**Hand-over after the visit: servo motor for handling axes**

The customer supplies amplifiers and axis kits to builders of handling machines, who bolt the motor into their own frames. They need an AC servo motor with a position sensor and a holding brake. They add any gearbox themselves. Volume is 3,000 a year, at a works price of no more than €450.

**Duty:** 4.4 Nm at 3,400 rpm (1.6 kW) and 16 Nm peak. With power off it must hold 5 Nm. The shaft takes 600 N sideways at the middle of its end, plus 200 N towards the motor.

**Their amplifier (fixed):** 400 V mains, 560 V DC link, 3.1 A rated, 12 A peak. It has a resolver input (10 V, 4.5 kHz), a thermistor input and a 24 V brake output.

**Machine side (fixed):** IEC FF115 face, with a 95 mm register and four M8 screws on a 115 mm circle. Plain shaft end 19 k6 × 40 with an M6 centre thread; their hubs clamp by friction. Power and signal cables end in M23 plugs with coupling nuts 26 mm across, and leave rearwards.

**Room:** flange within 120 mm square, 220 mm behind the mounting face without plugs, and 90 mm above the shaft axis. Mass is at most 7.5 kg, because many of these motors ride on moving arms.

**Surroundings:** dust and hose water, IP65, no fan. Halls run from −20 to 40 °C.

**Service:** builders want to change a worn brake with the motor still bolted to the machine.

**Our side:** we are a motor works. Our largest blanking press is 45 t, and winding is handwork with few winders, so coils are what we run short of.

**Design reasoning**

**What the duty asks of the motor**

- 4.4 Nm × 356 rad/s = 1,567 W. Peak torque is 3.6 times rated.
- The side load acts 20 mm in front of the mounting face. The bearing centres lie 15.5 and 115.5 mm behind it. The front bearing carries 600 × 135.5 / 100 = 813 N, the rear one 213 N.
- Between −20 °C and a hot frame at about 110 °C, aluminium and steel grow by different amounts, so each joint between them eases or tightens.

**Decisions**

1. **Magnets on the rotor surface, neodymium.** The stator bore is 48 mm and the stack 68 mm. Rated torque needs a shear of 4.4 / (2π × 0.024² × 0.068) = 18 kPa at the bore; peak needs 65 kPa. Ferrite has about a third of the remanence, so it would need some 200 mm of stack. The motor would then be about 325 mm long against 220 allowed. I use six poles, with 3.5 mm magnets on a 39 mm core under a glass bandage. The running gap is 0.6 mm.

2. **Nine coils in 18 slots.** A single-layer winding needs nine coils; a double-layer one needs 18, and winders are scarce. Each slot holds 80 turns of 0.65 mm wire. I estimate 1.5 Nm/A hot. Less drag, and saturation at the peak, that leaves 4.5 Nm at 3.1 A and 16.5 Nm at 12 A. Cold back EMF at rated speed is about 340 V, where the link allows 396 V. The stack is skewed by one slot, 20°, against cogging.

3. **0.5 mm electrical steel, for the price.** Three pole pairs at 3,400 rpm give 170 Hz, too fast for plain sheet. M400-50A loses about 30 W. A 0.35 mm grade would save some 12 W, but needs 194 sheets instead of 136 and dearer strip. Blanking takes about 1,060 mm of edge × 0.5 × 470 MPa = 250 kN, or 25 t of the press's 45.

4. **Brake and resolver behind the rear bearing.** A brake between the rotor and a bearing would lengthen the bearing span and could only be changed by opening the motor. Behind the rear shield it has its own housing and cover. The four M5 tie bolts end in the rear shield, so the stator stays shut when the brake is opened. The rear bearing sits inside the end winding: it starts at 110 mm, and the winding ends at 123.

5. **Extruded housings between die-cast shields.** A cast housing 130 mm long would grow 130 × tan 1.5° = 3.4 mm a side from draft. One 6063 profile, sawn to 130 and 39 mm, serves both housings, so there is one die to pay for. Its open side channels take the tie bolts without deep drilling. The shields and cover are A380, because hubs, spigots and webs come out of one tool; seats, spigots and joint faces are then turned.

6. **A shrink fit with a backup.** The stack is 0.1 mm larger than its 84 mm seat. At 110 °C the housing outgrows it by 84 × 11.5×10⁻⁶ × 90 = 0.087 mm, which nearly frees it. One 4 mm pin in a notch therefore stops it turning, and a second stands 0.5 mm in front of the stack.

7. **Tie bolts at 3 Nm.** That gives 3 / (0.2 × 0.005) = 3 kN each. After some 0.3 kN of settling, I estimate 1.1 kN left at −20 °C and 6.3 kN at 110 °C. At the usual 5.5 Nm the hot bolt would reach about 8.8 kN, over its 8.2 kN proof load. Cold friction still carries 4 × 1,100 × 0.15 × 0.046 = 30 Nm against 16 Nm. Bolts drawn a quarter too weakly keep only 0.35 kN each, or 10 Nm. The 4 mm dowel at each shield, which sets the angle, then takes all 16 Nm at 334 N, or 27 MPa of shear.

8. **Shaft and bearings.** The 19 mm end must pass through the front bearing, so its bore is at least 20: a 6204, held both ways. With a 12.7 kN rating, fatigue life is (12,700 / 813)³ × 10⁶ / (60 × 3,400), about 18,700 h. At about 110 °C the grease may fail sooner; its life is still to be worked out. The rear 6202 slides in its seat under a wave spring and takes up heat growth. Bending in the C45 shaft peaks at the front bearing: 600 × 35.5 / 785 = 27 MPa.

9. **A 6.5 Nm spring-applied brake.** It closes when its 24 V goes. Its square hub has a 3 × 3 × 18 key, loaded to 1,300 N / (1.2 × 15) = 72 MPa.

10. **Angled sockets on top of the main housing.** Sockets on the end cover would add length and tie the leads to the part that comes off for brake work. Upright ones would send the plugs past the 90 mm limit. Angled ones top out at 81.2 mm. They stand 28 mm apart.

11. **Sealing and earth.** Four 81 × 2 O-rings are squeezed 20 % on the spigots. There is a gasket under each socket and a fluoroelastomer lip seal on a 19.9 mm track. Joint faces are masked from the paint so the frame stays earthed. The earth pin makes first, and its lead is screwed to the rear shield.

**Making**

- Flange shield, rear shield, end cover: pressure die-cast, turned, drilled.
- Main and brake housings: extruded, sawn, bored, drilled, painted.
- Shaft: turned, core seat knurled, keyways milled, seats ground. Rotor core and end plates: turned.
- Laminations: progressive die, phosphate-coated.
- Tie bolts: cold-headed, thread rolled, hardened to 8.8.
- Gaskets and label: cut on steel-rule dies.
- Bought: magnets, wire and insulation, bearings, seals, resolver, brake, sockets, hot-surface signs, small hardware.

**Assembly**

1. Stack, line, wind, cap, lace and impregnate the stator, with three thermistors in the rear end winding.
2. Press end plates and core on the shaft, glue the magnets, wind the bandage, balance, and fit the rear bearing.
3. Fit the front bearing in the flange shield, then the rotor, shaft circlip and seal.
4. Heat the main housing to 150 °C and lower it over the stator; fit pins and dowels.
5. Lead the wires up through the two passages and wire the sockets while both ends are open.
6. Guide the rotor in on a fixture. Fit the rear shield, passing brake plug, resolver plug and earth lug through its two 10 mm windows. Draw the tie bolts crosswise and screw on the earth lug.
7. Fit the resolver and plug it in, lock the rotor with direct current, turn the resolver's stator to null and clamp it.
8. Fit the brake hub, brake, brake housing, cover, label and hot-surface signs.

To change a brake, take out four cover screws, cover and brake housing, pull the brake's plug and undo three screws. Notches under the brake housing take a screwdriver.

**Check against the brief**

- 4.4 Nm at 3,400 rpm: 4.5 Nm estimated, a thin margin. To be tested, above all for heat: about 207 W must leave without a fan (140 W from the copper, 0.15 Nm × 356 = 53 W of iron loss and friction, 14 W from the brake's coil), and the skin sheds only about 0.08 m² × 14 W/m²K × 70 K = 78 W. The rest needs a metal machine face, whose size must be worked out before release.
- 16 Nm peak: 16.5 Nm estimated; to be tested. If either torque falls short, the stack must grow.
- Hold 5 Nm: met, 6.5 Nm rated. This is a holding brake, not one for regular stops.
- Shaft loads: met. The front circlip groove sees 600 × 28.5 / 673 = 25 MPa, about 76 with a notch factor of 3, against some 250 for C45 in reversed bending. The front bearing takes 813 N of its 12.7 kN rating. The 200 N pass through that bearing's two circlips, at only 7 MPa on the shaft's groove.
- Amplifier inputs: met, with a 10 V, 4.5 kHz resolver, three thermistors and a 24 V brake. Shaft end: met, 19 k6 × 40 with M6. FF115 face: 95 mm register and 115 mm circle met, but the flange's holes are 9 mm, where the standard has 10. They take the M8 screws, but must be drilled to 10 unless the customer, still to be asked, agrees to 9. The shaft's shoulder is only 0.45 mm high, so hubs must be clamped on the end and not pushed home.
- Flange: met, 105 mm square of 120.
- Length: met, 193 mm of 220, over the cover screws.
- Height: met, 81.2 mm, or 81.5 over a plug's nut, of 90.
- M23 plugs: met, with 2 mm between 26 mm nuts. Nuts of 28 mm or more would clash.
- Mass: 6.6 kg estimated against 7.5; to be weighed.
- IP65: to be tested.
- −20 to 40 °C: to be tested, with bolt preload and the fluoroelastomer seals at the cold end, which is near that rubber's limit.
- Brake change on the machine: met, with the axis propped, and free to turn a little until the new brake's screw holes line up.
- Price: not costed; to be worked out against the €450 before release. The 0.5 mm steel and the shared profile serve it.
- Insulation: the front end winding comes within 2.3 mm of the flange spigot, against about 3 mm elsewhere. Its aramid cap covers that spot, and the voltage test must prove it.
- Burns: a frame at about 110 °C burns at a touch, and the motor has no guard. A 24 mm hot-surface sign on each side of the main housing therefore warns of it. The risk stays open until instructions are written and packed with every motor, demanding that builders guard it wherever a hand can reach, without shutting the heat in.

design.py (build123d, millimetres) builds the pieces and their assembly, and ends with product, the parts list, where each made piece names the folder of its shop programs. Its other words: bodies: what moves as one, the first standing still; joins: how the copies of a body hold; joints: a tree, each at 0 in the pose drawn; cables: drawn only; order: each copy with the way it comes from, and how far; show: about six seconds of the product at work; stands: false if it is held, hung or bolted down; mounted: what a wall, door or bench holds; part_of: the larger machine; in_place: wound, tied or threaded where it sits; carries: the load of its use; yearly: how many are made in a year; spec: the ratings, loads, sizes and flows of such a product; drives: what moves each axis; tools: tool points with their payload. Part 1 of 2:

FILE: design.py
"""AC servo motor, 105 mm frame, with resolver and holding brake.

Round pieces are built with the motor's axis along z, rearward positive, and y up.
A size that ends in _AT is a station: the distance behind the flange's mounting face.
"""
import math

from build123d import *


# ---------------------------------------------------------------- outside
FLANGE, FLANGE_T, FLANGE_CORNER_D = 105, 8, 140
PILOT_D, PILOT_H, MOUNT_PCD, MOUNT_D = 95, 3, 115, 9  # IEC 60072 FF115
RECESS_D, RECESS_AT, BOSS_D, BOSS_AT = 88.5, 3.5, 40, 1
EJECTOR_D, EJECTOR_PCD, EJECTOR_DEPTH = 6, 50, 0.3
HOUSING_L, SHIELD_T, BRAKE_HOUSING_L, COVER_T = 130, 9, 39, 6
SHIELD_AT = FLANGE_T + HOUSING_L
BRAKE_HOUSING_AT = SHIELD_AT + SHIELD_T
COVER_AT = BRAKE_HOUSING_AT + BRAKE_HOUSING_L

# the extruded profile; its underside repeats the top
SIDE_X, TOP_Y, LIP_Y = 47.5, 48.5, 49
PANEL_HALF, PANEL_SLOPE, GROOVE_Y, GROOVE_X = 12, 20, 18, 42
TIE_X, TIE_Y, CHANNEL_W, LIP_T = 45, 29, 5.4, 1.5
BEAD_XY, BEAD_R = 39.7, 5.5
RELIEF_D, RELIEF_L = 16, 37.5  # room for the M8 mounting screws
LUG_XY, LUG_W, LUG_BEAD_XY, LUG_BEAD_R = 49.7, 9.4, 42.3, 6.5
LABEL_W, LABEL_L, LABEL_R, LABEL_T, LABEL_AT = 47, 76, 0.5, 0.2, 55
SIGN_W, SIGN_AT = 24, 70  # hot-surface signs, on the side panels

# angled flange sockets, M23 x 1, with holes on a 20 square
SOCKET_X, SOCKET_AT, SOCKET_W, SOCKET_HOLES = 14, 122.5, 25, 20
SOCKET_FOOT_T, SOCKET_AXIS, SOCKET_BORE, SCALLOP_R = 2.8, 20.2, 15, 4.5
COLLAR_END, NECK_D, NECK_END, THREAD_D, BARREL_END, BARREL_BORE = 16.5, 21, 23, 23, 33, 19
HINGE_W, HINGE_OUT, HINGE_H, TONGUE_W, HINGE_PIN_D, HOOD_EDGE = 11, 3.5, 3.5, 6, 1.5, 0.6
HOOD_SCREW_X, HOOD_SCREW_SEAT, HOOD_SCREW_L = 10.25, 11, 16  # square to the seam
INSERT_D, INSERT_FROM, INSERT_TO, CHAMBER_FROM, PIN_FROM, PIN_TO, EARTH_LEAD = 17, 12, 21, 10, 15, 28, 1.5
PAD_Y, PAD_W, PAD_L = 48.3, 54, 28
GASKET_ID, GASKET_OD, GASKET_T, GASKET_SEAT_D, GASKET_FITTED = 17, 21.5, 1.5, 22, 1.2
SOCKET_SCREW_L, PASSAGE_D, SLEEVE_T, SLEEVE_L, SLEEVE_SLANT = 6, 14, 0.5, 9.5, 20

# ---------------------------------------------------------------- shields and their joints
DRAFT, CORE_DRAFT, STOCK, RIM_STOCK = 1.5, 2.5, 0.35, 0.25  # die castings; the rear shield's thick rim has the least stock
SPIGOT_D, SPIGOT_PLAY, SPIGOT_L, SPIGOT_BORE, SEAT_L = 85, 0.05, 8.5, 78, 9  # a plain land of 3 enters ahead of the O-ring
ORING_BORE, ORING_CORD, GROOVE_D, GROOVE_W, GROOVE_FROM = 81, 2, 81.8, 2.65, 1.8  # stretched 1 %, squeezed 20 %
SEAT_LEAD, SEAT_LEAD_L = 0.6, 1.6  # 20 degrees, for the O-ring
DOWEL_D, DOWEL_L, DOWEL_OUT, DOWEL_PLAY, DOWEL_SPOT = 4, 12, 5, 0.1, (19, -44)  # ISO 2338; one clocks each shield to the housing
PRY_X, PRY_W, PRY_GAP, PRY_DEPTH = 18, 10, 2, 4  # notches for a screwdriver, under the brake housing
EXTRUDED_BORE, CLEAR_BORE, ENTRY_BORE = 81, 82, 84.6
LEAD_IN = 0.5
TIE_D, TIE_HEAD, TIE_HEAD_AT, TIE_THREAD_L = 5, (8.5, 3.5, 3), 4.5, 16  # low head as DIN 7984: diameter, height, key
TIE_L = BRAKE_HOUSING_AT - 0.5 - TIE_HEAD_AT
M4_CLEAR, M4_HEAD_CLEAR, M5_CLEAR, M5_HEAD_CLEAR = 4.5, 8, 5.5, 9
M4_HEAD = (7, 4, 3)  # ISO 4762
PITCH = {2.5: 0.45, 3: 0.5, 4: 0.7, 5: 0.8, 6: 1}
COVER_WALL, COVER_PCD, COVER_SCREW_L, COVER_SCREW_SEAT = 3, 97, 50, 3

# ---------------------------------------------------------------- shaft, bearings and seal
SHAFT_D, SHAFT_L = 19, 40  # DIN 748, k6
CENTRE_THREAD, CENTRE_THREAD_L, CENTRE_DRILL_L, CENTRE_SINK_D, CENTRE_GUARD_D = 6, 16, 21, 10.5, 12.5  # DIN 332-D M6, with a guard cone
SEAL_D, SEAL_W, SEAL_AT, SEAL_STOP_D = 32, 5, 1.5, 29.5
TRACK_D = 19.9  # the seal's track, within the 20 h11 of DIN 3760; the bearing passes over it without touching
FRONT_BEARING, FRONT_BEARING_AT = (20, 47, 14, 28.6, 8), 8.5  # 6204: bore, outside, width, inner ring, ball
REAR_BEARING, REAR_BEARING_AT = (15, 35, 11, 21.4, 6), 110  # 6202
FRONT_HUB_D, FRONT_HUB_END, FRONT_WEB_AT, FRONT_RELIEF_D = 54, 27.5, 7.5, 40
REAR_HUB_D, REAR_HUB_AT, REAR_STOP_D = 42, 109.5, 27
COLLAR_D, CORE_SEAT_D, REAR_COLLAR_D, TAIL_D, TAIL_END = 27, 24, 19.5, 10, 181
SHAFT_CLIP = (19, 1.3, 1.2, 2.6)  # DIN 471 20 x 1.2: groove diameter and width, thickness, rim
TAIL_CLIP = (9.6, 1.1, 1, 1.8)  # DIN 471 10 x 1
BORE_CLIP = (49.5, 1.85, 1.75, 4.4)  # DIN 472 47 x 1.75
WAVE_OD, WAVE_ID, WAVE_T, WAVE_ROOM, WAVE_SET = 34.6, 28, 0.4, 2, 0.1
KEY_W, KEY_DEPTH, KEY_L, KEY_AT = 3, 1.8, 18, 168  # DIN 6885 A; 72 MPa at the brake's 6.5 Nm
RESOLVER_KEY_L, RESOLVER_KEY_AT = 8, 135  # in line with the brake's key and with a north pole

# ---------------------------------------------------------------- stator and rotor
STATOR_D, STATOR_BORE, STACK_AT, STACK_L, SHEET_T = 84, 48, 36, 68, 0.5
STACK_PLAY = 0.5  # between the stack and the pin before it
SHRINK_FIT, PRESS_FIT, JOURNAL_FIT, SLIDE_FIT = 0.1, 0.02, 0.01, 0.02
# With the magnets at 110 C: 1.5 Nm/A, 4.5 Nm at the shaft for 3.1 A and 16.5 Nm for 12 A.
# 3.3 ohm a phase cold, 140 W of copper loss hot, and 340 V of back EMF at 3400 rpm cold, where the link gives 396.
TURNS, WIRE_D = 80, 0.65  # in each slot
SLOTS, SLOT_MOUTH, TIP_T, SLOT_TOP_R, SLOT_FLOOR_R, TOOTH_W = 18, 2, 0.9, 25.6, 36, 4.2
NOTCHES, NOTCH_W, NOTCH_DEPTH, NOTCH_ANGLE, STATOR_PIN_L = 6, 4.3, 1.8, 30, 8
LINER_T, LINER_CUFF, WEDGE_T, WEDGE_LAP = 0.25, 4, 0.25, 4  # over 4 of creepage from wire to iron
HEAD_L, HEAD_GAP, HEAD_ID, HEAD_OD, HEAD_R = 19, 5, 61, 76, 3  # end windings, about 3 clear of all metal but the flange's spigot, 2.3 away
CAP_T, SEPARATOR_T, SEPARATOR_ARC, LACING_T, LACING_W = 0.3, 0.25, 24, 0.4, 2
PTC_D, PTC_L, PTC_COILS, PHASE_COILS = 3, 7, (4, 5, 6), (0, 8, 7)  # neighbouring coils are of different phases
POLES, MAGNET_ROWS, MAGNET_T, MAGNET_ARC = 6, 4, 3.5, 54
CORE_D, GLUE, BANDAGE_T = 39, 0.05, 0.35
END_PLATE_T, TRIM_D, TRIM_DEPTH = 4, 40, 1  # the recess takes balancing putty
SHEETS, COILS = round(STACK_L / SHEET_T), SLOTS // 2
SKEW, COIL_PITCH = 360 / SLOTS, 360 / COILS
STACK_END = STACK_AT + STACK_L
ROTOR_D = CORE_D + 2 * (GLUE + MAGNET_T)

# ---------------------------------------------------------------- resolver and brake
RESOLVER_D, RESOLVER_L, RESOLVER_CASE_L, RESOLVER_HEAD_D = 52.37, 26, 20, 44  # size 21: a case of 2.062 inch, 26 over the windings
RESOLVER_SEAT_D, RESOLVER_BORE, RESOLVER_GAP_D, RESOLVER_AT, NUT_H = 52.4, 12, 33, 126, 6
RESOLVER_HUB_D, RESOLVER_HUB_AT, REAR_WEB_T, SPOT_D, SPOT_DEPTH = 59, 122.5, 4, 11.5, 0.5
CLAMP_PCD, CLAMP_ANGLES, CLAMP_D, CLAMP_T, CLAMP_HEEL, HEEL_W = 59, (12, 132, 252), 10, 2.5, 1, 2
CLAMP_WASHER = (3.2, 7, 0.75)  # DIN 6796 M3 at its fitted height; it keeps the clamp pressed when the warm shield outgrows the resolver
EARTH_R, EARTH_ANGLE, WINDOW_Y, WINDOW_D, LEAD_WAY, BUSH_L = 31.5, 31, 30.6, 10, 9, 6  # the windows pass the plugs and the earth lug
PLUG_L, PLUG_IN, PLUG_WALL, SIGNAL_PLUG, BRAKE_PLUG = 8, 5, 0.9, (4.4, 6.4), (3.2, 5)  # radial size and width
JACK_L, SIGNAL_JACK_R, SIGNAL_JACK_ANGLE, BRAKE_JACK_R, BRAKE_JACK_AT = 10, 33, 172, 34.3, 177
BRAKE_D, BRAKE_PLATE_D, BRAKE_AT, BRAKE_PCD, BRAKE_ANGLES = 75, 78, 156, 66, (90, 210, 330)
BRAKE_PLATE_T, BRAKE_DISC_T, BRAKE_GAP, ARMATURE_T, MAGNET_BODY_L = 3, 6, 0.2, 4, 18
BRAKE_DISC_D, BRAKE_BORE, BRAKE_HUB, BRAKE_HUB_L = 57, 26, 18, 20
COIL_ID, COIL_OD, COIL_L, BRAKE_SCREW_L, BRAKE_SCREW_AT = 38, 55, 14, 35, 183
SPRING_D, SPRING_L, SPRING_ANGLES = 5, 12, (0, 40, 120, 160, 240, 280)
WAVE_END = REAR_BEARING_AT + REAR_BEARING[2] + WAVE_ROOM
RESOLVER_END = RESOLVER_AT + RESOLVER_L
CLAMP_AT = RESOLVER_AT + RESOLVER_CASE_L - CLAMP_HEEL  # the spot faces under the clamps' heels
REAR_WEB_AT = CLAMP_AT + SPOT_DEPTH  # rear face of the shield's web
BRAKE_HUB_AT = RESOLVER_END + NUT_H
REAR_SPIGOT_L = BRAKE_AT + BRAKE_PLATE_T - BRAKE_HOUSING_AT
ARMATURE_AT = BRAKE_AT + BRAKE_PLATE_T + BRAKE_DISC_T + BRAKE_GAP
MAGNET_BODY_AT = ARMATURE_AT + ARMATURE_T

BASE = (Align.CENTER, Align.CENTER, Align.MIN)
DOWN = (Align.CENTER, Align.CENTER, Align.MAX)


def slope(degrees):
    return math.tan(math.radians(degrees))


def polar(r, degrees):
    return r * math.cos(math.radians(degrees)), r * math.sin(math.radians(degrees))


def four(x, y):
    return [(x, y), (-x, y), (-x, -y), (x, -y)]


MOUNT_HOLES = four(*polar(MOUNT_PCD / 2, 45))
TIE_HOLES, COVER_HOLES = four(TIE_X, TIE_Y), four(*polar(COVER_PCD / 2, 45))  # in the side channels, and in the corner beads
BRAKE_HOLES = [polar(BRAKE_PCD / 2, a) for a in BRAKE_ANGLES]
CLAMP_HOLES = [polar(CLAMP_PCD / 2, a) for a in CLAMP_ANGLES]
EARTH_HOLE = polar(EARTH_R, EARTH_ANGLE)
WINDOWS = [(SOCKET_X, WINDOW_Y), (-SOCKET_X, WINDOW_Y)]  # power, signal
SOCKET_SCREWS = four(SOCKET_HOLES / 2, SOCKET_HOLES / 2)
SHIELD_DOWEL_HOLE, HOUSING_DOWEL_HOLE = (DOWEL_D + DOWEL_PLAY, DOWEL_OUT + 0.5), (DOWEL_D - PRESS_FIT, DOWEL_L - DOWEL_OUT + 1)  # diameter, depth
STATOR_PINS = (STACK_AT - STACK_PLAY - DOWEL_D / 2, STACK_AT + STACK_L / 2)  # under the label: one stands before the stack, one in its top notch
PAD_HOLES = [(x + dx, SOCKET_AT + dz) for x in (SOCKET_X, -SOCKET_X) for dx, dz in SOCKET_SCREWS]


# ---------------------------------------------------------------- sketch helpers
def bend(before, corner, after, radius):
    """Start, middle and end of the arc that rounds a corner."""
    u, v = (before - corner).normalized(), (after - corner).normalized()
    half = math.radians(u.get_angle(v)) / 2
    run = radius / math.tan(half)
    return corner + u * run, corner + (u + v).normalized() * (radius / math.sin(half) - radius), corner + v * run


def outline(corners, plane=Plane.XY):
    """A closed sketch through corners (x, y), or (x, y, r) where they are rounded."""
    spots = [Vector(c[0], c[1]) for c in corners]
    turns = [bend(spots[k - 1], spots[k], spots[(k + 1) % len(spots)], c[2]) if c[2:] else (spots[k],) for k, c in enumerate(corners)]
    with BuildSketch(plane) as sketch:
        with BuildLine():
            for last, turn in zip(turns[-1:] + turns, turns):
                if (turn[0] - last[-1]).length > 1e-6:
                    Line(last[-1], turn[0])
                if len(turn) == 3:
                    ThreePointArc(*turn)
        make_face()
    return sketch.sketch


def section(*corners):
    """Half section (r, z) of a round feature."""
    return outline(corners, Plane.XZ)


def all_round(quarter):
    """The first quadrant's corners, mirrored into the other three."""
    half = quarter + [(-x, y, *r) for x, y, *r in reversed(quarter)]
    return half + [(-x, -y, *r) for x, y, *r in half]


def ring(inner_d, outer_d, z0, z1, edge=0):
    """Half section of a ring; edge chamfers its outside."""
    ri, ro = inner_d / 2, outer_d / 2
    rim = [(ro - edge, z0), (ro, z0 + edge), (ro, z1 - edge), (ro - edge, z1)] if edge else [(ro, z0), (ro, z1)]
    return section((ri, z0), *rim, (ri, z1))


def tapped(d, thread_l, drill_l, point=140):
    """A blind tapped hole from z = 0 down."""
    core = (d - PITCH[d]) / 2
    with BuildPart() as hole:
        revolve(section((0, 0), (d / 2, 0), (d / 2, -thread_l), (core, -thread_l), (core, -drill_l), (0, -drill_l - core * slope(90 - point / 2))), Axis.Z)
    return hole.part


def pin_hole(d, depth):
    """A blind hole from z = 0 down, with a lead-in."""
    with BuildPart() as hole:
        revolve(section((0, 0), (d / 2 + 0.3, 0), (d / 2, -0.3), (d / 2, -depth), (0, -depth - d / 2 * slope(31))), Axis.Z)
    return hole.part


def spigot(face, way, length):
    """Path (r, z) of a turned spigot, from its tip back to the joint face."""
    r, tip = (SPIGOT_D - SPIGOT_PLAY) / 2, face + way * length
    return [(r - LEAD_IN, tip), (r, tip - way * 2 * LEAD_IN), (r, face)]


def oring_groove(face, way):
    return ring(GROOVE_D, SPIGOT_D + 2, face + way * GROOVE_FROM, face + way * (GROOVE_FROM + GROOVE_W))


def seat(face, way):
    """Path (r, z) of a housing's spigot seat, with the O-ring's lead-in."""
    r = SPIGOT_D / 2
    return [(r + SEAT_LEAD, face), (r, face + way * SEAT_LEAD_L), (r, face + way * SEAT_L)]


# ---------------------------------------------------------------- flange shield
FLANGE_SEAL_BORE = [(SEAL_D / 2 + LEAD_IN, BOSS_AT), (SEAL_D / 2, BOSS_AT + LEAD_IN), (SEAL_D / 2, SEAL_AT + SEAL_W), (SEAL_STOP_D / 2, SEAL_AT + SEAL_W)]
FLANGE_BEARING_BORE = [(FRONT_BEARING[1] / 2 + LEAD_IN, FRONT_HUB_END), (FRONT_BEARING[1] / 2, FRONT_HUB_END - LEAD_IN), (FRONT_BEARING[1] / 2, FRONT_BEARING_AT),
                       (FRONT_RELIEF_D / 2, FRONT_BEARING_AT), (FRONT_RELIEF_D / 2, FRONT_BEARING_AT - 1), (SEAL_STOP_D / 2, FRONT_BEARING_AT - 1)]
FLANGE_PILOT = [(PILOT_D / 2 - LEAD_IN, -PILOT_H), (PILOT_D / 2, LEAD_IN - PILOT_H), (PILOT_D / 2, 0)]
BORE_CLIP_AT = FRONT_BEARING_AT + FRONT_BEARING[2]


def flange_casting():
    out, core = slope(DRAFT), slope(CORE_DRAFT)
    front, back, rim = -PILOT_H - STOCK, FLANGE_T + SPIGOT_L + STOCK, FLANGE_T + STOCK
    hub_end, floor = FRONT_HUB_END + STOCK, FRONT_BEARING_AT + STOCK
    pilot_r, spigot_r, seat_r, seal_r = PILOT_D / 2 + STOCK, SPIGOT_D / 2 + STOCK, FRONT_BEARING[1] / 2 - STOCK, SEAL_STOP_D / 2 - STOCK
    with BuildPart() as casting:
        with BuildSketch(Plane.XY.offset(-STOCK)):
            Rectangle(FLANGE, FLANGE)
            Circle(FLANGE_CORNER_D / 2, mode=Mode.INTERSECT)
        extrude(amount=FLANGE_T + 2 * STOCK, taper=DRAFT)
        Cylinder(pilot_r + 2, 2 * back, mode=Mode.SUBTRACT)
        revolve(section((seal_r, BOSS_AT - STOCK), (BOSS_D / 2, BOSS_AT - STOCK), (BOSS_D / 2 + 0.8, RECESS_AT, 1.5), (RECESS_D / 2 - 1, RECESS_AT, 3), (RECESS_D / 2, front),
                        (pilot_r, front), (pilot_r + PILOT_H * out, -STOCK, 0.8), (pilot_r + 2, -STOCK), (pilot_r + 2, rim), (spigot_r + SPIGOT_L * out, rim, 0.8), (spigot_r, back),
                        (SPIGOT_BORE / 2, back), (SPIGOT_BORE / 2 - (back - FRONT_WEB_AT) * core, FRONT_WEB_AT, 1.5),
                        (FRONT_HUB_D / 2 + (hub_end - FRONT_WEB_AT) * out, FRONT_WEB_AT, 1.5), (FRONT_HUB_D / 2, hub_end), (seat_r, hub_end),
                        (seat_r - (hub_end - floor) * core, floor, 1), (seal_r - (floor - BOSS_AT) * core, floor)), Axis.Z)
        with Locations((0, 0, RECESS_AT - 1)), PolarLocations(EJECTOR_PCD / 2, 3, 90):
            Cone(EJECTOR_D / 2 + 0.1, EJECTOR_D / 2, 1 + EJECTOR_DEPTH, align=BASE, mode=Mode.SUBTRACT)
    return casting.part


def make_flange_shield():
    far, back = FLANGE_CORNER_D, FLANGE_T + SPIGOT_L
    with BuildPart() as shield:
        add(flange_casting())
        revolve(section((BOSS_D / 2 + 2, -PILOT_H), *FLANGE_PILOT, (far, 0), (far, -9), (BOSS_D / 2 + 2, -9)), Axis.Z, mode=Mode.SUBTRACT)
        revolve(section((0, -9), (BOSS_D / 2 + 3, -9), (BOSS_D / 2 + 3, BOSS_AT), *FLANGE_SEAL_BORE, *reversed(FLANGE_BEARING_BORE), (SPIGOT_BORE / 2 - 3, FRONT_HUB_END),
                        (SPIGOT_BORE / 2 - 3, back), *spigot(FLANGE_T, 1, SPIGOT_L), (far, FLANGE_T), (far, 40), (0, 40)), Axis.Z, mode=Mode.SUBTRACT)
        revolve(oring_groove(FLANGE_T, 1), Axis.Z, mode=Mode.SUBTRACT)
        revolve(ring(FRONT_RELIEF_D, BORE_CLIP[0], BORE_CLIP_AT, BORE_CLIP_AT + BORE_CLIP[1]), Axis.Z, mode=Mode.SUBTRACT)
        with Locations(*MOUNT_HOLES):
            Cylinder(MOUNT_D / 2, FLANGE_T, align=BASE, mode=Mode.SUBTRACT)
            Cone(MOUNT_D / 2 + 0.3, MOUNT_D / 2, 0.3, align=BASE, mode=Mode.SUBTRACT)
        with Locations(*TIE_HOLES):
            Cylinder(M5_CLEAR / 2, FLANGE_T, align=BASE, mode=Mode.SUBTRACT)
            Cylinder(M5_HEAD_CLEAR / 2, TIE_HEAD_AT, align=BASE, mode=Mode.SUBTRACT)
        with Locations((*DOWEL_SPOT, FLANGE_T)):
            add(pin_hole(*SHIELD_DOWEL_HOLE), mode=Mode.SUBTRACT)
    return shield.part


# ---------------------------------------------------------------- extruded housings
def profile_corners():
    """Side panels, eight open bolt channels, and a bead at each corner."""
    c0, c1, r = TIE_Y - CHANNEL_W / 2, TIE_Y + CHANNEL_W / 2, CHANNEL_W / 2
    lip0, lip1, floor = c0 - LIP_T, c1 + LIP_T, TIE_X - r
    return all_round([(SIDE_X, PANEL_HALF, 1), (SIDE_X - (GROOVE_Y - PANEL_HALF) * slope(PANEL_SLOPE), GROOVE_Y, 0.8), (GROOVE_X - 1.5, GROOVE_Y + 1.5, 1.5), (GROOVE_X - 1.5, lip0, 1.5),
                      (SIDE_X, lip0, 0.6), (SIDE_X, c0, 0.6), (floor, c0, r), (floor, c1, r), (SIDE_X, c1, 0.6), (SIDE_X, lip1, 0.6),
                      (BEAD_XY, lip1, 0.8), (BEAD_XY, BEAD_XY, BEAD_R), (lip1, BEAD_XY, 0.8),
                      (lip1, LIP_Y, 0.6), (c1, LIP_Y, 0.6), (c1, floor, r), (c0, floor, r), (c0, LIP_Y, 0.6), (lip0 + 0.3, LIP_Y, 0.6), (lip0 - 0.2, TOP_Y, 0.6)])


STATOR_FROM, STATOR_STOP = STACK_AT - FLANGE_T, STACK_END - FLANGE_T
HOUSING_FRONT_BORE = [*seat(0, 1), (ENTRY_BORE / 2, SEAT_L + 2 * LEAD_IN), (ENTRY_BORE / 2, STATOR_FROM - 4 * LEAD_IN), (STATOR_D / 2, STATOR_FROM),
                      (STATOR_D / 2, STATOR_STOP), (CLEAR_BORE / 2, STATOR_STOP)]
HOUSING_REAR_BORE = [*seat(HOUSING_L, -1), (CLEAR_BORE / 2, HOUSING_L - SEAT_L)]
PAD_TAP = (3, 4, 4.8)  # thread, its depth, the drill's depth; blind, to keep the housing tight


def make_main_housing():
    with BuildPart() as housing:
        extrude(outline(profile_corners()), HOUSING_L)
        revolve(section((0, 0), *HOUSING_FRONT_BORE, *reversed(HOUSING_REAR_BORE), (0, HOUSING_L)), Axis.Z, mode=Mode.SUBTRACT)
        with Locations(*MOUNT_HOLES):
            Cylinder(RELIEF_D / 2, RELIEF_L, align=BASE, mode=Mode.SUBTRACT)
        with Locations((0, PAD_Y + 1, SOCKET_AT - FLANGE_T)):
            Box(PAD_W, 2, PAD_L, mode=Mode.SUBTRACT)
        with Locations(*[Pos(x, PAD_Y, SOCKET_AT - FLANGE_T) * Rot(X=-90) for x, _ in WINDOWS]):
            Cylinder(PASSAGE_D / 2, TOP_Y - WINDOW_Y, align=DOWN, mode=Mode.SUBTRACT)
            Cylinder(GASKET_SEAT_D / 2, GASKET_FITTED, align=DOWN, mode=Mode.SUBTRACT)
        with Locations(*[Pos(x, PAD_Y, z - FLANGE_T) * Rot(X=-90) for x, z in PAD_HOLES]):
            add(tapped(*PAD_TAP, point=180), mode=Mode.SUBTRACT)
        with Locations(Pos(*DOWEL_SPOT) * Rot(X=180), Pos(*DOWEL_SPOT, HOUSING_L)):
            add(pin_hole(*HOUSING_DOWEL_HOLE), mode=Mode.SUBTRACT)
        with Locations(*[Pos(0, TOP_Y, z - FLANGE_T) * Rot(X=-90) for z in STATOR_PINS]):
            add(pin_hole(DOWEL_D - PRESS_FIT, STATOR_PIN_L), mode=Mode.SUBTRACT)
    return housing.part


def make_brake_housing():
    with BuildPart() as housing:
        extrude(outline(profile_corners()), BRAKE_HOUSING_L)
        revolve(section((0, 0), *seat(0, 1)[:2], *reversed(seat(BRAKE_HOUSING_L, -1)[:2]), (0, BRAKE_HOUSING_L)), Axis.Z, mode=Mode.SUBTRACT)
        with Locations(*COVER_HOLES):
            Cylinder(M4_CLEAR / 2, BRAKE_HOUSING_L, align=BASE, mode=Mode.SUBTRACT)
        with BuildSketch(Plane.XZ.offset(TOP_Y - PRY_DEPTH)), Locations(*[(x, z) for x in (-PRY_X, PRY_X) for z in (0, BRAKE_HOUSING_L)]):
            SlotOverall(PRY_W, 2 * PRY_GAP)
        extrude(amount=PRY_DEPTH + 1, mode=Mode.SUBTRACT)
    return housing.part


# ---------------------------------------------------------------- rear shield and end cover
def rim_corners():
    """Outline of rear shield and cover: the profile, with its channels closed to lugs."""
    lug0, lug1 = TIE_Y - LUG_W / 2, TIE_Y + LUG_W / 2
    return all_round([(SIDE_X, PANEL_HALF, 2), (SIDE_X - (lug0 - PANEL_HALF) * slope(PANEL_SLOPE), lug0, 1), (LUG_XY, lug0, 1), (LUG_XY, lug1, 1),
                      (LUG_BEAD_XY, lug1, 1), (LUG_BEAD_XY, LUG_BEAD_XY, LUG_BEAD_R), (lug1, LUG_BEAD_XY, 1),
                      (lug1, LUG_XY, 1), (lug0 + 0.3, LUG_XY, 1), (lug0 - 0.5, TOP_Y, 1)])


SHIELD_BEARING_BORE = [((REAR_BEARING[1] + SLIDE_FIT) / 2 + LEAD_IN, REAR_HUB_AT - SHIELD_AT), ((REAR_BEARING[1] + SLIDE_FIT) / 2, REAR_HUB_AT + LEAD_IN - SHIELD_AT),
                       ((REAR_BEARING[1] + SLIDE_FIT) / 2, WAVE_END - SHIELD_AT), (REAR_STOP_D / 2, WAVE_END - SHIELD_AT)]
SHIELD_RESOLVER_BORE = [(RESOLVER_SEAT_D / 2 + LEAD_IN, REAR_WEB_AT - SHIELD_AT), (RESOLVER_SEAT_D / 2, REAR_WEB_AT - 2 * LEAD_IN - SHIELD_AT), (RESOLVER_SEAT_D / 2, RESOLVER_AT - SHIELD_AT),
                        (REAR_STOP_D / 2, RESOLVER_AT - SHIELD_AT)]
SHIELD_BRAKE_BORE = [(BRAKE_PLATE_D / 2 + LEAD_IN, SHIELD_T + REAR_SPIGOT_L), (BRAKE_PLATE_D / 2, SHIELD_T + REAR_SPIGOT_L - LEAD_IN), (BRAKE_PLATE_D / 2, BRAKE_AT - SHIELD_AT)]
CLAMP_TAP, WINDOW_DEPTH = (3, 8, 9.5), 30


def shield_casting():
    out, core = slope(DRAFT), slope(CORE_DRAFT)
    front, back, rim = -SPIGOT_L - STOCK, SHIELD_T + REAR_SPIGOT_L + STOCK, SHIELD_T + RIM_STOCK
    nose, step, web = REAR_HUB_AT - STOCK - SHIELD_AT, RESOLVER_HUB_AT - SHIELD_AT, REAR_WEB_AT - SHIELD_AT
    wall0, wall1, ledge = WAVE_END - STOCK - SHIELD_AT, RESOLVER_AT + STOCK - SHIELD_AT, BRAKE_AT + STOCK - SHIELD_AT
    spigot_r, bearing_r, resolver_r, brake_r = SPIGOT_D / 2 + STOCK, REAR_BEARING[1] / 2 - STOCK, RESOLVER_SEAT_D / 2 - STOCK, BRAKE_PLATE_D / 2 - STOCK
    with BuildPart() as casting:
        extrude(outline(rim_corners(), Plane.XY.offset(-RIM_STOCK)), SHIELD_T + 2 * RIM_STOCK, taper=DRAFT)
        Cylinder(spigot_r + 2, 2 * back, mode=Mode.SUBTRACT)
        revolve(section((REAR_STOP_D / 2 - STOCK, wall0), (bearing_r - (wall0 - nose) * core, wall0, 1), (bearing_r, nose), (REAR_HUB_D / 2, nose),
                        (REAR_HUB_D / 2 + (step - nose) * out, step, 1.5), (RESOLVER_HUB_D / 2 - 1, step, 1.5), (RESOLVER_HUB_D / 2, web - REAR_WEB_T, 1.5),
                        (SPIGOT_BORE / 2 - (web - REAR_WEB_T - front) * core, web - REAR_WEB_T, 1), (SPIGOT_BORE / 2, front), (spigot_r, front),
                        (spigot_r + SPIGOT_L * out, -RIM_STOCK, 0.8), (spigot_r + 2, -RIM_STOCK), (spigot_r + 2, rim), (spigot_r + REAR_SPIGOT_L * out, rim, 0.8), (spigot_r, back), (brake_r, back),
                        (brake_r - (back - web) * core, web, 1), (resolver_r, web), (resolver_r - (web - wall1) * core, wall1, 1),
                        (REAR_STOP_D / 2 - STOCK - (wall1 - wall0) * core, wall1)), Axis.Z)
        with BuildSketch(Plane.XY.offset(web - 1)), PolarLocations(BRAKE_PCD / 2 + 2, 3, BRAKE_ANGLES[0]):
            SlotCenterToCenter(4, 9.4)
        extrude(amount=ledge - web + 1, taper=CORE_DRAFT)
        with Locations(*[(x, y, web - CLAMP_TAP[2] - 3) for x, y in CLAMP_HOLES]):
            Cone(3.2, 3.5, CLAMP_TAP[2], align=BASE)
        with Locations((*EARTH_HOLE, web - REAR_WEB_T - 3)):
            Cone(3.8, 4, 4, align=BASE)
    return casting.part


def make_rear_shield():
    far, back = FLANGE_CORNER_D, SHIELD_T + REAR_SPIGOT_L
    nose, ledge = REAR_HUB_AT - SHIELD_AT, BRAKE_AT - SHIELD_AT
    with BuildPart() as shield:
        add(shield_casting())
        revolve(section((0, -40), (far, -40), (far, 0), *reversed(spigot(0, -1, SPIGOT_L)), (SPIGOT_BORE / 2 - 2, -SPIGOT_L), (SPIGOT_BORE / 2 - 2, nose), *SHIELD_BEARING_BORE,
                        *reversed(SHIELD_RESOLVER_BORE), (RESOLVER_SEAT_D / 2 + LEAD_IN, ledge), *reversed(SHIELD_BRAKE_BORE),
                        *spigot(SHIELD_T, 1, REAR_SPIGOT_L), (far, SHIELD_T), (far, 40), (0, 40)), Axis.Z, mode=Mode.SUBTRACT)
        revolve(oring_groove(0, -1), Axis.Z, mode=Mode.SUBTRACT)
        revolve(oring_groove(SHIELD_T, 1), Axis.Z, mode=Mode.SUBTRACT)
        with Locations(*TIE_HOLES):
            Cylinder(TIE_D / 2, SHIELD_T, align=BASE, mode=Mode.SUBTRACT)
        with Locations(*BRAKE_HOLES, EARTH_HOLE, *COVER_HOLES):
            Cylinder(4 / 2, back, align=BASE, mode=Mode.SUBTRACT)
        with Locations(*[(x, y, CLAMP_AT - SHIELD_AT) for x, y in CLAMP_HOLES]):
            Cylinder(SPOT_D / 2, 2 * SPOT_DEPTH, align=BASE, mode=Mode.SUBTRACT)
            add(tapped(*CLAMP_TAP), mode=Mode.SUBTRACT)
        with Locations(Pos(*DOWEL_SPOT) * Rot(X=180)):
            add(pin_hole(*SHIELD_DOWEL_HOLE), mode=Mode.SUBTRACT)
        with Locations(*[(x, y, back) for x, y in WINDOWS]):
            Cylinder(WINDOW_D / 2, WINDOW_DEPTH, align=DOWN, mode=Mode.SUBTRACT)
    return shield.part


def cover_casting():
    front, floor, spigot_r = -SPIGOT_L - STOCK, COVER_T - COVER_WALL, SPIGOT_D / 2 + STOCK
    with BuildPart() as casting:
        extrude(outline(rim_corners(), Plane.XY.offset(-STOCK)), COVER_T + STOCK, taper=DRAFT)
        revolve(section((0, front), (spigot_r, front), (spigot_r + SPIGOT_L * slope(DRAFT), -STOCK, 0.8), (spigot_r + 2, -STOCK), (spigot_r + 2, floor), (0, floor)), Axis.Z)
        revolve(section((0, front), (SPIGOT_BORE / 2, front), (SPIGOT_BORE / 2 - (floor - front) * slope(CORE_DRAFT), floor, 1.5), (0, floor)), Axis.Z, mode=Mode.SUBTRACT)
    return casting.part


def make_end_cover():
    far = FLANGE_CORNER_D
    with BuildPart() as cover:
        add(cover_casting())
        revolve(section((0, -9), (far, -9), (far, 0), *reversed(spigot(0, -1, SPIGOT_L)), (0, -SPIGOT_L)), Axis.Z, mode=Mode.SUBTRACT)
        revolve(oring_groove(0, -1), Axis.Z, mode=Mode.SUBTRACT)
        with Locations(*COVER_HOLES):
            Cylinder(M4_CLEAR / 2, COVER_T, align=BASE, mode=Mode.SUBTRACT)
        with Locations(*[(x, y, COVER_SCREW_SEAT) for x, y in COVER_HOLES]):
            Cylinder(M4_HEAD_CLEAR / 2, COVER_T, align=BASE, mode=Mode.SUBTRACT)
    return cover.part


# ---------------------------------------------------------------- rotor
PLATE_AT, PLATE_END = STACK_AT - END_PLATE_T, STACK_END + END_PLATE_T
COLLAR_END_AT = PLATE_AT + TRIM_DEPTH
TAIL_CLIP_AT = BRAKE_HUB_AT + BRAKE_HUB_L
THREAD_RELIEF = (10.5, RESOLVER_END - 3, 2.65)  # diameter, station, width
TAIL_CENTRE_D = 3.5
# each seat: diameter, free end, shoulder, lead-in
DRIVE_SEATS = [(SHAFT_D + JOURNAL_FIT, -SHAFT_L, 0, 1), (TRACK_D, 0, FRONT_BEARING_AT, 0.2), (FRONT_BEARING[0] + JOURNAL_FIT, FRONT_BEARING_AT, BORE_CLIP_AT, 0.1), (COLLAR_D, BORE_CLIP_AT, COLLAR_END_AT, 0.3)]
TAIL_SEATS = [(TAIL_D + JOURNAL_FIT, TAIL_END, BRAKE_HUB_AT, 0.5), (RESOLVER_BORE - SLIDE_FIT, BRAKE_HUB_AT, RESOLVER_AT, 0.6), (REAR_BEARING[0] + JOURNAL_FIT, RESOLVER_AT, REAR_BEARING_AT, 0.4),
              (REAR_COLLAR_D, REAR_BEARING_AT, PLATE_END + 0.5, 0.3), (CORE_SEAT_D + PRESS_FIT, PLATE_END + 0.5, COLLAR_END_AT, 0.5)]  # the core seat's straight knurl is drawn plain
# each groove: diameter, front station, width
DRIVE_GROOVES = [(SHAFT_CLIP[0], FRONT_BEARING_AT - SHAFT_CLIP[1], SHAFT_CLIP[1]), *[(round(d) - 0.4, z - SHAFT_CLIP[1], SHAFT_CLIP[1]) for d, _, z, _ in DRIVE_SEATS[::2]]]
TAIL_GROOVES = [(TAIL_CLIP[0], TAIL_CLIP_AT, TAIL_CLIP[1]), *[(round(d) - 0.4, z, TAIL_CLIP[1]) for d, _, z, _ in TAIL_SEATS if d != REAR_COLLAR_D]]


KEYWAYS = [(TAIL_D, KEY_AT, KEY_L), (RESOLVER_BORE, RESOLVER_KEY_AT, RESOLVER_KEY_L)]  # seat, middle, length
GUARD_DEPTH = CENTRE_GUARD_D / 2 * slope(30)


def steps(seats):
    """Path (r, z) over a row of seats, from the shaft's end inward."""
    return [p for d, z0, z1, c in seats for p in ((d / 2 - c, z0), (d / 2, z0 + math.copysign(c, z1 - z0)), (d / 2, z1))]


def make_shaft():
    with BuildPart() as shaft:
        revolve(section((0, CENTRE_SINK_D / 2 / slope(30) - SHAFT_L), (CENTRE_SINK_D / 2, -SHAFT_L), *steps(DRIVE_SEATS), *reversed(steps(TAIL_SEATS)),
                        (TAIL_CENTRE_D / 2, TAIL_END), (0, TAIL_END - TAIL_CENTRE_D / 2 / slope(30))), Axis.Z)
        with Locations(Pos(Z=-SHAFT_L) * Rot(X=180)):
            add(tapped(CENTRE_THREAD, CENTRE_THREAD_L, CENTRE_DRILL_L), mode=Mode.SUBTRACT)
        revolve(section((0, GUARD_DEPTH - SHAFT_L), (CENTRE_GUARD_D / 2, -SHAFT_L), (0, -SHAFT_L)), Axis.Z, mode=Mode.SUBTRACT)
        for d, z, w in [*DRIVE_GROOVES, THREAD_RELIEF, *TAIL_GROOVES]:
            revolve(ring(d, COLLAR_D, z, z + w), Axis.Z, mode=Mode.SUBTRACT)
        for d, z, length in KEYWAYS:
            with BuildSketch(Plane((0, d / 2 - KEY_DEPTH, z), x_dir=(0, 0, 1), z_dir=(0, 1, 0))):
                SlotOverall(length, KEY_W)
            extrude(amount=KEY_W, mode=Mode.SUBTRACT)
    return shaft.part


CORE_OUTSIDE = [(CORE_D / 2 - 0.3, STACK_L), (CORE_D / 2, STACK_L - 0.3), (CORE_D / 2, 0.3), (CORE_D / 2 - 0.3, 0)]
CORE_INSIDE = [(CORE_SEAT_D / 2 + LEAD_IN, STACK_L), (CORE_SEAT_D / 2, STACK_L - 2 * LEAD_IN), (CORE_SEAT_D / 2, 2 * LEAD_IN), (CORE_SEAT_D / 2 + LEAD_IN, 0)]


def make_rotor_core():
    """One steel sleeve: the rotor's flux does not alternate."""
    with BuildPart() as core:
        revolve(section(*CORE_OUTSIDE, *reversed(CORE_INSIDE)), Axis.Z)
    return core.part


PLATE_OUTSIDE = [(ROTOR_D / 2 - 0.3, END_PLATE_T), (ROTOR_D / 2, END_PLATE_T - 0.3), (ROTOR_D / 2, 0)]
PLATE_INSIDE = [(TRIM_D / 2 + 0.3, END_PLATE_T), (TRIM_D / 2, END_PLATE_T - 0.3), (TRIM_D / 2, END_PLATE_T - TRIM_DEPTH), (CORE_SEAT_D / 2 + 0.3, END_PLATE_T - TRIM_DEPTH),
                (CORE_SEAT_D / 2, END_PLATE_T - TRIM_DEPTH - 0.3), (CORE_SEAT_D / 2, 0.3), (CORE_SEAT_D / 2 + 0.3, 0)]


def make_rotor_end_plate():
    with BuildPart() as plate:
        revolve(section(*PLATE_OUTSIDE, *reversed(PLATE_INSIDE)), Axis.Z)
    return plate.part


def make_magnet():
    with BuildPart() as magnet:
        revolve(Rot(Z=-MAGNET_ARC / 2) * ring(CORE_D + 2 * GLUE, ROTOR_D, GLUE / 2, STACK_L / MAGNET_ROWS - GLUE / 2), Axis.Z, MAGNET_ARC)
    return magnet.part


def tube(inner_d, outer_d, length, edge=0):
    with BuildPart() as part:
        revolve(ring(inner_d, outer_d, 0, length, edge), Axis.Z)
    return part.part


def make_bandage():
    return tube(ROTOR_D + GLUE, ROTOR_D + 2 * BANDAGE_T, PLATE_END - PLATE_AT - 1)


# ---------------------------------------------------------------- stator
def slot_side(u, inset=0.0):
    """Half the slot's width at radius u; the teeth have parallel flanks."""
    return u * slope(180 / SLOTS) - (TOOTH_W / 2 + inset) / math.cos(math.pi / SLOTS)


def slot_wall(top, inset=0.0):
    floor = SLOT_FLOOR_R - inset
    return [(top, -slot_side(top, inset)), (floor, -slot_side(floor, inset), 2 - inset), (floor, slot_side(floor, inset), 2 - inset), (top, slot_side(top, inset))]


def slot_corners():
    first, *floor, last = slot_wall(SLOT_TOP_R)
    mouth, tip = SLOT_MOUTH / 2, STATOR_BORE / 2 + TIP_T
    return [(tip - 2 * TIP_T, -mouth), (tip, -mouth, 0.3), (*first, 0.3), *floor, (*last, 0.3), (tip, mouth, 0.3), (tip - 2 * TIP_T, mouth)]


def make_stator_lamination():
    with BuildPart() as sheet:
        with BuildSketch():
            Circle((STATOR_D + SHRINK_FIT) / 2)
            Circle(STATOR_BORE / 2, mode=Mode.SUBTRACT)
            with PolarLocations(0, SLOTS):
                add(outline(slot_corners()), mode=Mode.SUBTRACT)
            with PolarLocations(STATOR_D / 2, NOTCHES, NOTCH_ANGLE):  # for the skewing fixture and the stator pin
                RectangleRounded(2 * NOTCH_DEPTH, NOTCH_W, 0.4, mode=Mode.SUBTRACT)
        extrude(amount=SHEET_T)
    return sheet.part


def skewed(corners, beyond):
    """A section that follows a skewed slot, and stands beyond both ends of the stack."""
    rate, length = SKEW / STACK_L, STACK_L + 2 * beyond
    start = Pos(Z=-beyond) * Rot(Z=-rate * beyond) * outline(corners).face()
    return Solid.extrude_linear_with_rotation(start, (0, 0, -beyond), (0, 0, length), rate * length)


LINER_TOP = SLOT_TOP_R + 0.1
WEDGE_OUT, WEDGE_IN = 2 * GLUE + LINER_T, 2 * GLUE + LINER_T + WEDGE_T  # from the tooth's flank


def across(u, inset):
    """The two corners at radius u, inset from the slot's flanks."""
    return (u, -slot_side(u, inset)), (u, slot_side(u, inset))


def make_slot_liner():
    with BuildPart() as liner:
        add(skewed(slot_wall(LINER_TOP, GLUE) + slot_wall(LINER_TOP, GLUE + LINER_T)[::-1], LINER_CUFF))
    return liner.part


def make_slot_wedge():
    """A channel whose legs lap inside the liner's."""
    lap = LINER_TOP + WEDGE_LAP
    left, right = zip(across(LINER_TOP, WEDGE_OUT), across(lap, WEDGE_OUT), across(lap, WEDGE_IN), across(LINER_TOP + WEDGE_T, WEDGE_IN))
    with BuildPart() as wedge:
        add(skewed(left + right[::-1], LINER_CUFF))
    return wedge.part


def head_corners(grow=0.0):
    """Half section of an end winding, from the stack's face outward."""
    root, inner, outer, z0, z1 = LINER_TOP + 0.1 - grow, HEAD_ID / 2 - grow, HEAD_OD / 2 + grow, HEAD_GAP - grow, HEAD_L + grow
    return [(root, z0), (outer, z0, 2 + grow), (outer, z1, HEAD_R + grow), (inner, z1, HEAD_R + grow), (inner, HEAD_GAP + 1.6 + grow), (root, HEAD_GAP + 0.4 + grow)]


# Angles on an end winding count from a slot. Two coils cross under each lacing loop, and midway between two loops lies one coil alone.
HEAD_MID_R, CAP_FROM = (HEAD_ID + HEAD_OD) / 4, HEAD_GAP + 2.5
CROSSINGS = [k * COIL_PITCH + SKEW / 2 for k in range(COILS)]
COIL_MIDDLES = [a - COIL_PITCH / 2 for a in CROSSINGS]
PHASE_RADII = (HEAD_MID_R + 2.2, HEAD_MID_R, HEAD_MID_R - 2.2)  # where W, V and U leave the winding
FRONT_HEAD, REAR_HEAD = Rot(Z=SKEW) * Rot(X=180), Pos(Z=STACK_L) * Rot(Z=SKEW)


def separator(thickness):
    """A sheet between two crossing coils; it slants from the head's inside to its outside."""
    with BuildPart() as sheet:
        with BuildSketch(Plane.XY.offset(HEAD_GAP + 0.5)):
            with BuildLine():
                ThreePointArc(polar(HEAD_ID / 2 - 1, -0.63 * SEPARATOR_ARC), (HEAD_MID_R, 0), polar(HEAD_OD / 2 + 1, 0.63 * SEPARATOR_ARC))
            trace(line_width=thickness)
        extrude(amount=HEAD_L)
    return sheet.part


def make_phase_separator():
    with BuildPart() as sheet:
        add(separator(SEPARATOR_T))
        revolve(section(*head_corners()), Axis.Z, mode=Mode.INTERSECT)
    return sheet.part


def make_winding():
    """Three phases in star, nine coils of three slots' span, pressed to shape and impregnated."""
    lap = LINER_TOP + WEDGE_LAP + GLUE
    left, right = zip(across(LINER_TOP + WEDGE_T + GLUE, WEDGE_IN + GLUE), across(lap, WEDGE_IN + GLUE))
    side = skewed([*left, *slot_wall(lap, WEDGE_OUT), *right[::-1]], HEAD_GAP + 0.2)
    with BuildPart() as head:
        revolve(section(*head_corners()), Axis.Z)
        with PolarLocations(0, COILS, CROSSINGS[0]):
            add(separator(SEPARATOR_T + GLUE), mode=Mode.SUBTRACT)
    with BuildPart() as winding:
        with Locations(FRONT_HEAD, REAR_HEAD):
            add(head.part)
        with Locations(REAR_HEAD), Locations(*[Rot(Z=COIL_MIDDLES[k]) * Pos(HEAD_MID_R, 0, HEAD_L) for k in PTC_COILS]):
            Box(PTC_D + GLUE, PTC_L + GLUE, PTC_D, align=DOWN, mode=Mode.SUBTRACT)
        with PolarLocations(0, SLOTS):
            add(side)
    return winding.part


def cap_corners(grow):
    _, (outer, *_), outer_corner, inner_corner, (inner, _), _ = head_corners(grow)
    return [(outer, CAP_FROM), outer_corner, inner_corner, (inner, CAP_FROM)]


def make_front_head_cap():
    """Covers an end winding's outside, end and inside."""
    with BuildPart() as cap:
        revolve(section(*cap_corners(GLUE + CAP_T), *reversed(cap_corners(GLUE))), Axis.Z)
    return cap.part


def make_rear_head_cap():
    """With slits for the phase leads, and for the leads at the thermistors' ends."""
    slits = [Rot(Z=COIL_MIDDLES[k]) * Pos(r, 0, HEAD_L) for k, r in zip(PHASE_COILS, PHASE_RADII)]
    small = [Rot(Z=COIL_MIDDLES[k]) * Pos(HEAD_MID_R, y, HEAD_L) for k in PTC_COILS for y in (-PTC_L / 2 - 1, PTC_L / 2 + 1)][:-1]
    with BuildPart() as cap:
        add(make_front_head_cap())
        with Locations(*slits):
            Box(2.2, 8, 4, mode=Mode.SUBTRACT)
        with Locations(*small):
            Box(PTC_D, 4, 4, mode=Mode.SUBTRACT)
    return cap.part


def make_lacing():
    arc, under = math.degrees(LACING_W / (HEAD_ID / 2)), 2 * GLUE + CAP_T
    loop = section(*head_corners(under + LACING_T)) - section(*head_corners(under))
    with BuildPart() as lacing:
        revolve(ring(HEAD_OD + 2 * under + 0.2, HEAD_OD + 2 * (under + LACING_T) + 0.2, CAP_FROM + 1, CAP_FROM + 1 + LACING_W), Axis.Z)
        for a in CROSSINGS:
            revolve(Rot(Z=a - arc / 2) * loop, Axis.Z, arc)
    return lacing.part


def make_thermistor():
    with BuildPart() as bead:
        Box(PTC_D, PTC_L, PTC_D, align=BASE)
        fillet(bead.edges(), 1)
    return bead.part

# ---------------------------------------------------------------- bearings, seals and clips
def inner_ring(size):
    bore, outside, width, shoulder, ball = size
    with BuildPart() as part:
        revolve(section((bore / 2 + 0.5, 0), (shoulder / 2, 0), (shoulder / 2, width), (bore / 2 + 0.5, width), (bore / 2, width - 0.5), (bore / 2, 0.5)), Axis.Z)
        with Locations((0, 0, width / 2)):
            Torus((bore + outside) / 4, ball / 2 + 0.02, mode=Mode.SUBTRACT)
    return part.part


def outer_ring(size):
    """With its two seals and its row of balls."""
    bore, outside, width, shoulder, ball = size
    with BuildPart() as part:
        revolve(ring(shoulder + 0.1, outside, 0, width, 0.5), Axis.Z)
        revolve(ring(shoulder, bore + outside - shoulder, 1, width - 1), Axis.Z, mode=Mode.SUBTRACT)
        with Locations((0, 0, width / 2)):
            Torus((bore + outside) / 4, ball / 2)  # the balls run together as one ring
    return part.part


def make_shaft_seal():
    """Form AS of DIN 3760: closed face outward, the lip on the shaft."""
    ri, ro, w = TRACK_D / 2, SEAL_D / 2, SEAL_W
    with BuildPart() as seal:
        revolve(section((ri + 0.2, 0.6), (ri + 1.2, 0.3), (ro - 1.5, 0.3), (ro - 1.2, 0), (ro - 0.4, 0), (ro, 0.4), (ro, w - 0.5), (ro - 0.3, w), (ro - 1.6, w), (ro - 1.6, 1.6, 0.5), (ri + 2, 1.6, 0.5), (ri + 2, w - 1),
                        (ri + 0.8, w - 1), (ri, w - 2), (ri, w - 2.4), (ri + 0.9, 1.8)), Axis.Z)
    return seal.part


def make_oring():
    with BuildPart() as oring:
        with BuildSketch(Plane.XZ), Locations(((GROOVE_D + ORING_CORD) / 2, 0)):
            Circle(ORING_CORD / 2)
        revolve(axis=Axis.Z)
    return oring.part


def shaft_circlip(size):
    groove_d, _, thickness, rim = size
    with BuildPart() as clip:
        with BuildSketch():
            with Locations((0, -0.2 * rim)):
                Circle(groove_d / 2 + 0.8 * rim)
            with Locations(*[(x, groove_d / 2 + 0.6 * rim) for x in (-0.9 * rim, 0.9 * rim)]):
                Circle(0.75 * rim)
                Circle(0.35 * rim, mode=Mode.SUBTRACT)
            Circle(groove_d / 2, mode=Mode.SUBTRACT)
            Rectangle(0.5 * rim, groove_d, align=(Align.CENTER, Align.MIN), mode=Mode.SUBTRACT)
        extrude(amount=thickness)
    return clip.part


def bore_circlip(size):
    groove_d, _, thickness, rim = size
    with BuildPart() as clip:
        with BuildSketch():
            Circle(groove_d / 2)
            with Locations((0, 0.2 * rim)):
                Circle(groove_d / 2 - 0.8 * rim, mode=Mode.SUBTRACT)
            with Locations(*[(x, groove_d / 2 - 1.2 * rim) for x in (-1.6 * rim, 1.6 * rim)]):
                Circle(0.7 * rim)
                Circle(0.3 * rim, mode=Mode.SUBTRACT)
            Rectangle(2 * rim, groove_d, align=(Align.CENTER, Align.MIN), mode=Mode.SUBTRACT)
        extrude(amount=thickness)
    return clip.part


def make_wave_spring():
    """Three waves, open at one gap."""
    lift, r = (WAVE_ROOM + WAVE_SET - WAVE_T) / 2, (WAVE_OD + WAVE_ID) / 4
    with BuildPart() as spring:
        for a in range(5, 356, 10):
            with BuildSketch(Plane.XZ.rotated((0, 0, a))), Locations((r, WAVE_ROOM / 2 + lift * math.sin(math.radians(3 * a)))):
                Rectangle((WAVE_OD - WAVE_ID) / 2, WAVE_T)
        loft()
    return spring.part


def parallel_key(length):
    with BuildPart() as key:
        with BuildSketch():
            SlotOverall(length, KEY_W)
        extrude(amount=KEY_W)
    return key.part


def keyway(bore):
    """Sketch of a hub's keyway."""
    with BuildSketch() as way:
        Rectangle(KEY_W + 0.02, bore / 2 - KEY_DEPTH + KEY_W + 0.2, align=(Align.CENTER, Align.MIN))
    return way.sketch


def dowel(d, length):
    return tube(0, d, length, d / 10)


def screw(d, length, head_d, head_h, key=0, crown=0.4):
    """With a hexagon socket, or without a key size a cross recess; crown rounds the head."""
    with BuildPart() as part:
        revolve(section((0, -length), (0.38 * d, -length), (d / 2, 0.12 * d - length), (d / 2, 0), (head_d / 2, 0), (head_d / 2, head_h, crown), (0, head_h)), Axis.Z)
        with BuildSketch(Plane.XY.offset(head_h)):
            if key:
                RegularPolygon(key / 2, 6, major_radius=False)
            else:
                Rectangle(d, d / 4)
                Rectangle(d / 4, d)
        extrude(amount=-0.55 * head_h, mode=Mode.SUBTRACT)
    return part.part


def make_tie_bolt():
    return screw(TIE_D, TIE_L, *TIE_HEAD)


def make_resolver_nut():
    flats, height = 18, NUT_H  # ISO 4035 M12 x 1
    with BuildPart() as nut:
        with BuildSketch():
            RegularPolygon(flats / 2, 6, major_radius=False)
        extrude(amount=height)
        revolve(ring(RESOLVER_BORE, flats + 3, 0, height, 1.5), Axis.Z, mode=Mode.INTERSECT)
    return nut.part


# ---------------------------------------------------------------- resolver
def make_resolver_stator():
    """The windings stand out behind the case."""
    r, gap, case, head = RESOLVER_D / 2, RESOLVER_GAP_D / 2 + 0.3, RESOLVER_CASE_L, RESOLVER_HEAD_D / 2
    with BuildPart() as stator:
        revolve(section((gap + 1.5, 0.5), (head, 0.5), (head, 0), (r - 0.4, 0), (r, 0.4), (r, case), (head, case), (head, RESOLVER_L, 0.8), (gap + 1.5, RESOLVER_L, 0.8),
                        (gap + 1.5, case), (gap, case), (gap, 13), (gap + 1.5, 13), (gap + 1.5, 8), (gap, 8), (gap, 2), (gap + 1.5, 2)), Axis.Z)
    return stator.part


def make_resolver_rotor():
    """The rotary transformer in front, the wound core behind; the keyway marks its zero."""
    r, bore, hub, case, length = RESOLVER_GAP_D / 2, RESOLVER_BORE / 2, RESOLVER_BORE / 2 + 3, RESOLVER_CASE_L, RESOLVER_L
    with BuildPart() as rotor:
        revolve(section((bore, 0.3), (bore + 0.3, 0), (hub, 0), (hub, 2), (r, 2), (r, 8), (r - 2, 8), (r - 2, 13), (r, 13), (r, case), (r - 2, case), (r - 2, length - 1, 1),
                        (hub, length - 1), (hub, length), (bore, length)), Axis.Z)
        extrude(keyway(RESOLVER_BORE), length, mode=Mode.SUBTRACT)
    return rotor.part


def make_resolver_clamp():
    """A lever: the heel stands on the shield and the toe on the resolver's rim, and the screw pulls between them.
    It tips to suit the rim's height, so half the screw's pull always reaches the rim."""
    with BuildPart() as clamp:
        Cylinder(CLAMP_D / 2, CLAMP_HEEL + CLAMP_T, align=BASE)
        with Locations((-HEEL_W, 0)):
            Box(CLAMP_D, CLAMP_D, CLAMP_HEEL, align=BASE, mode=Mode.SUBTRACT)
        Cylinder(3.2 / 2, CLAMP_HEEL + CLAMP_T, align=BASE, mode=Mode.SUBTRACT)
    return clamp.part


def plug_face(size, grow=0.0):
    """Outline of an inner plug, with the rib that keys it."""
    deep, wide = size
    with BuildSketch() as face:
        RectangleRounded(deep + grow, wide + grow, 0.5)
        with Locations((deep / 2, wide / 5)):
            Rectangle(0.8 + grow, 1.2 + grow)
    return face.sketch


def inner_plug(size):
    """It enters its jack along +z, up to z = PLUG_IN; contacts and latch are left out."""
    with BuildPart() as plug:
        extrude(Pos(Z=PLUG_IN - PLUG_L) * plug_face(size), PLUG_L)
    return plug.part


def inner_jack(size, foot=0):
    """Its mouth lies at z = 0; a foot carries the contacts down into the brake's coil."""
    deep, wide = (v + 2 * PLUG_WALL for v in size)
    with BuildPart() as jack:
        Box(deep, wide, JACK_L, align=BASE)
        if foot:
            Box(foot, wide, PLUG_IN + 1, align=(Align.MAX, Align.CENTER, Align.MIN))
        extrude(plug_face(size, 0.1), PLUG_IN, mode=Mode.SUBTRACT)
    return jack.part


LUG_T, LUG_REACH, LUG_BARREL, LUG_CRIMP = 0.8, 12, 3.4, 5  # DIN 46234 4-1
EARTH_WASHER = (4.3, 9, 0.5)  # DIN 137 M4, pressed flat


def make_earth_lug():
    with BuildPart() as lug:
        with BuildSketch():
            Circle(4)
            Rectangle(LUG_REACH, LUG_BARREL - 1, align=(Align.MIN, Align.CENTER))
            Circle(4.3 / 2, mode=Mode.SUBTRACT)
        extrude(amount=LUG_T)
        with BuildSketch(Plane.YZ.offset(LUG_REACH - LUG_CRIMP)), Locations((0, LUG_BARREL / 2 + 0.1)):
            Circle(LUG_BARREL / 2)
        extrude(amount=LUG_CRIMP)
    return lug.part


def make_lead_bush():
    return tube(LEAD_WAY, WINDOW_D, BUSH_L)


# ---------------------------------------------------------------- spring-applied brake, drawn released
LEAD_ANGLE = math.degrees(math.atan2(WINDOW_Y, SOCKET_X))
SPACER_D, SPACER_L = 7, MAGNET_BODY_AT - BRAKE_AT - BRAKE_PLATE_T
SPRING_SPOTS = [polar(BRAKE_PCD / 2 - 0.5, a) for a in SPRING_ANGLES]


def brake_face(outside, bore, hole_d):
    """Ring with three screw holes and the notch for the leads."""
    with BuildSketch() as face:
        Circle(outside / 2)
        Circle(bore / 2, mode=Mode.SUBTRACT)
        with Locations(*BRAKE_HOLES):
            Circle(hole_d / 2, mode=Mode.SUBTRACT)
        with PolarLocations(BRAKE_D / 2, 1, LEAD_ANGLE):
            RectangleRounded(BRAKE_D - BRAKE_DISC_D - 2, LEAD_WAY, 2, mode=Mode.SUBTRACT)
    return face.sketch


def make_brake_plate():
    with BuildPart() as plate:
        extrude(brake_face(BRAKE_PLATE_D - 0.05, COIL_ID, 4.3), BRAKE_PLATE_T)
        chamfer(plate.edges().group_by(Axis.Z)[0].filter_by(GeomType.CIRCLE).sort_by(SortBy.RADIUS)[-1], 0.4)
        with BuildSketch(Plane.XY.offset(BRAKE_PLATE_T)), Locations(*BRAKE_HOLES):
            Circle(SPACER_D / 2)
            Circle(4.3 / 2, mode=Mode.SUBTRACT)
        extrude(amount=SPACER_L)
    return plate.part


def make_brake_armature():
    with BuildPart() as armature:
        extrude(brake_face(BRAKE_D, BRAKE_BORE, SPACER_D + 0.2), ARMATURE_T)
    return armature.part
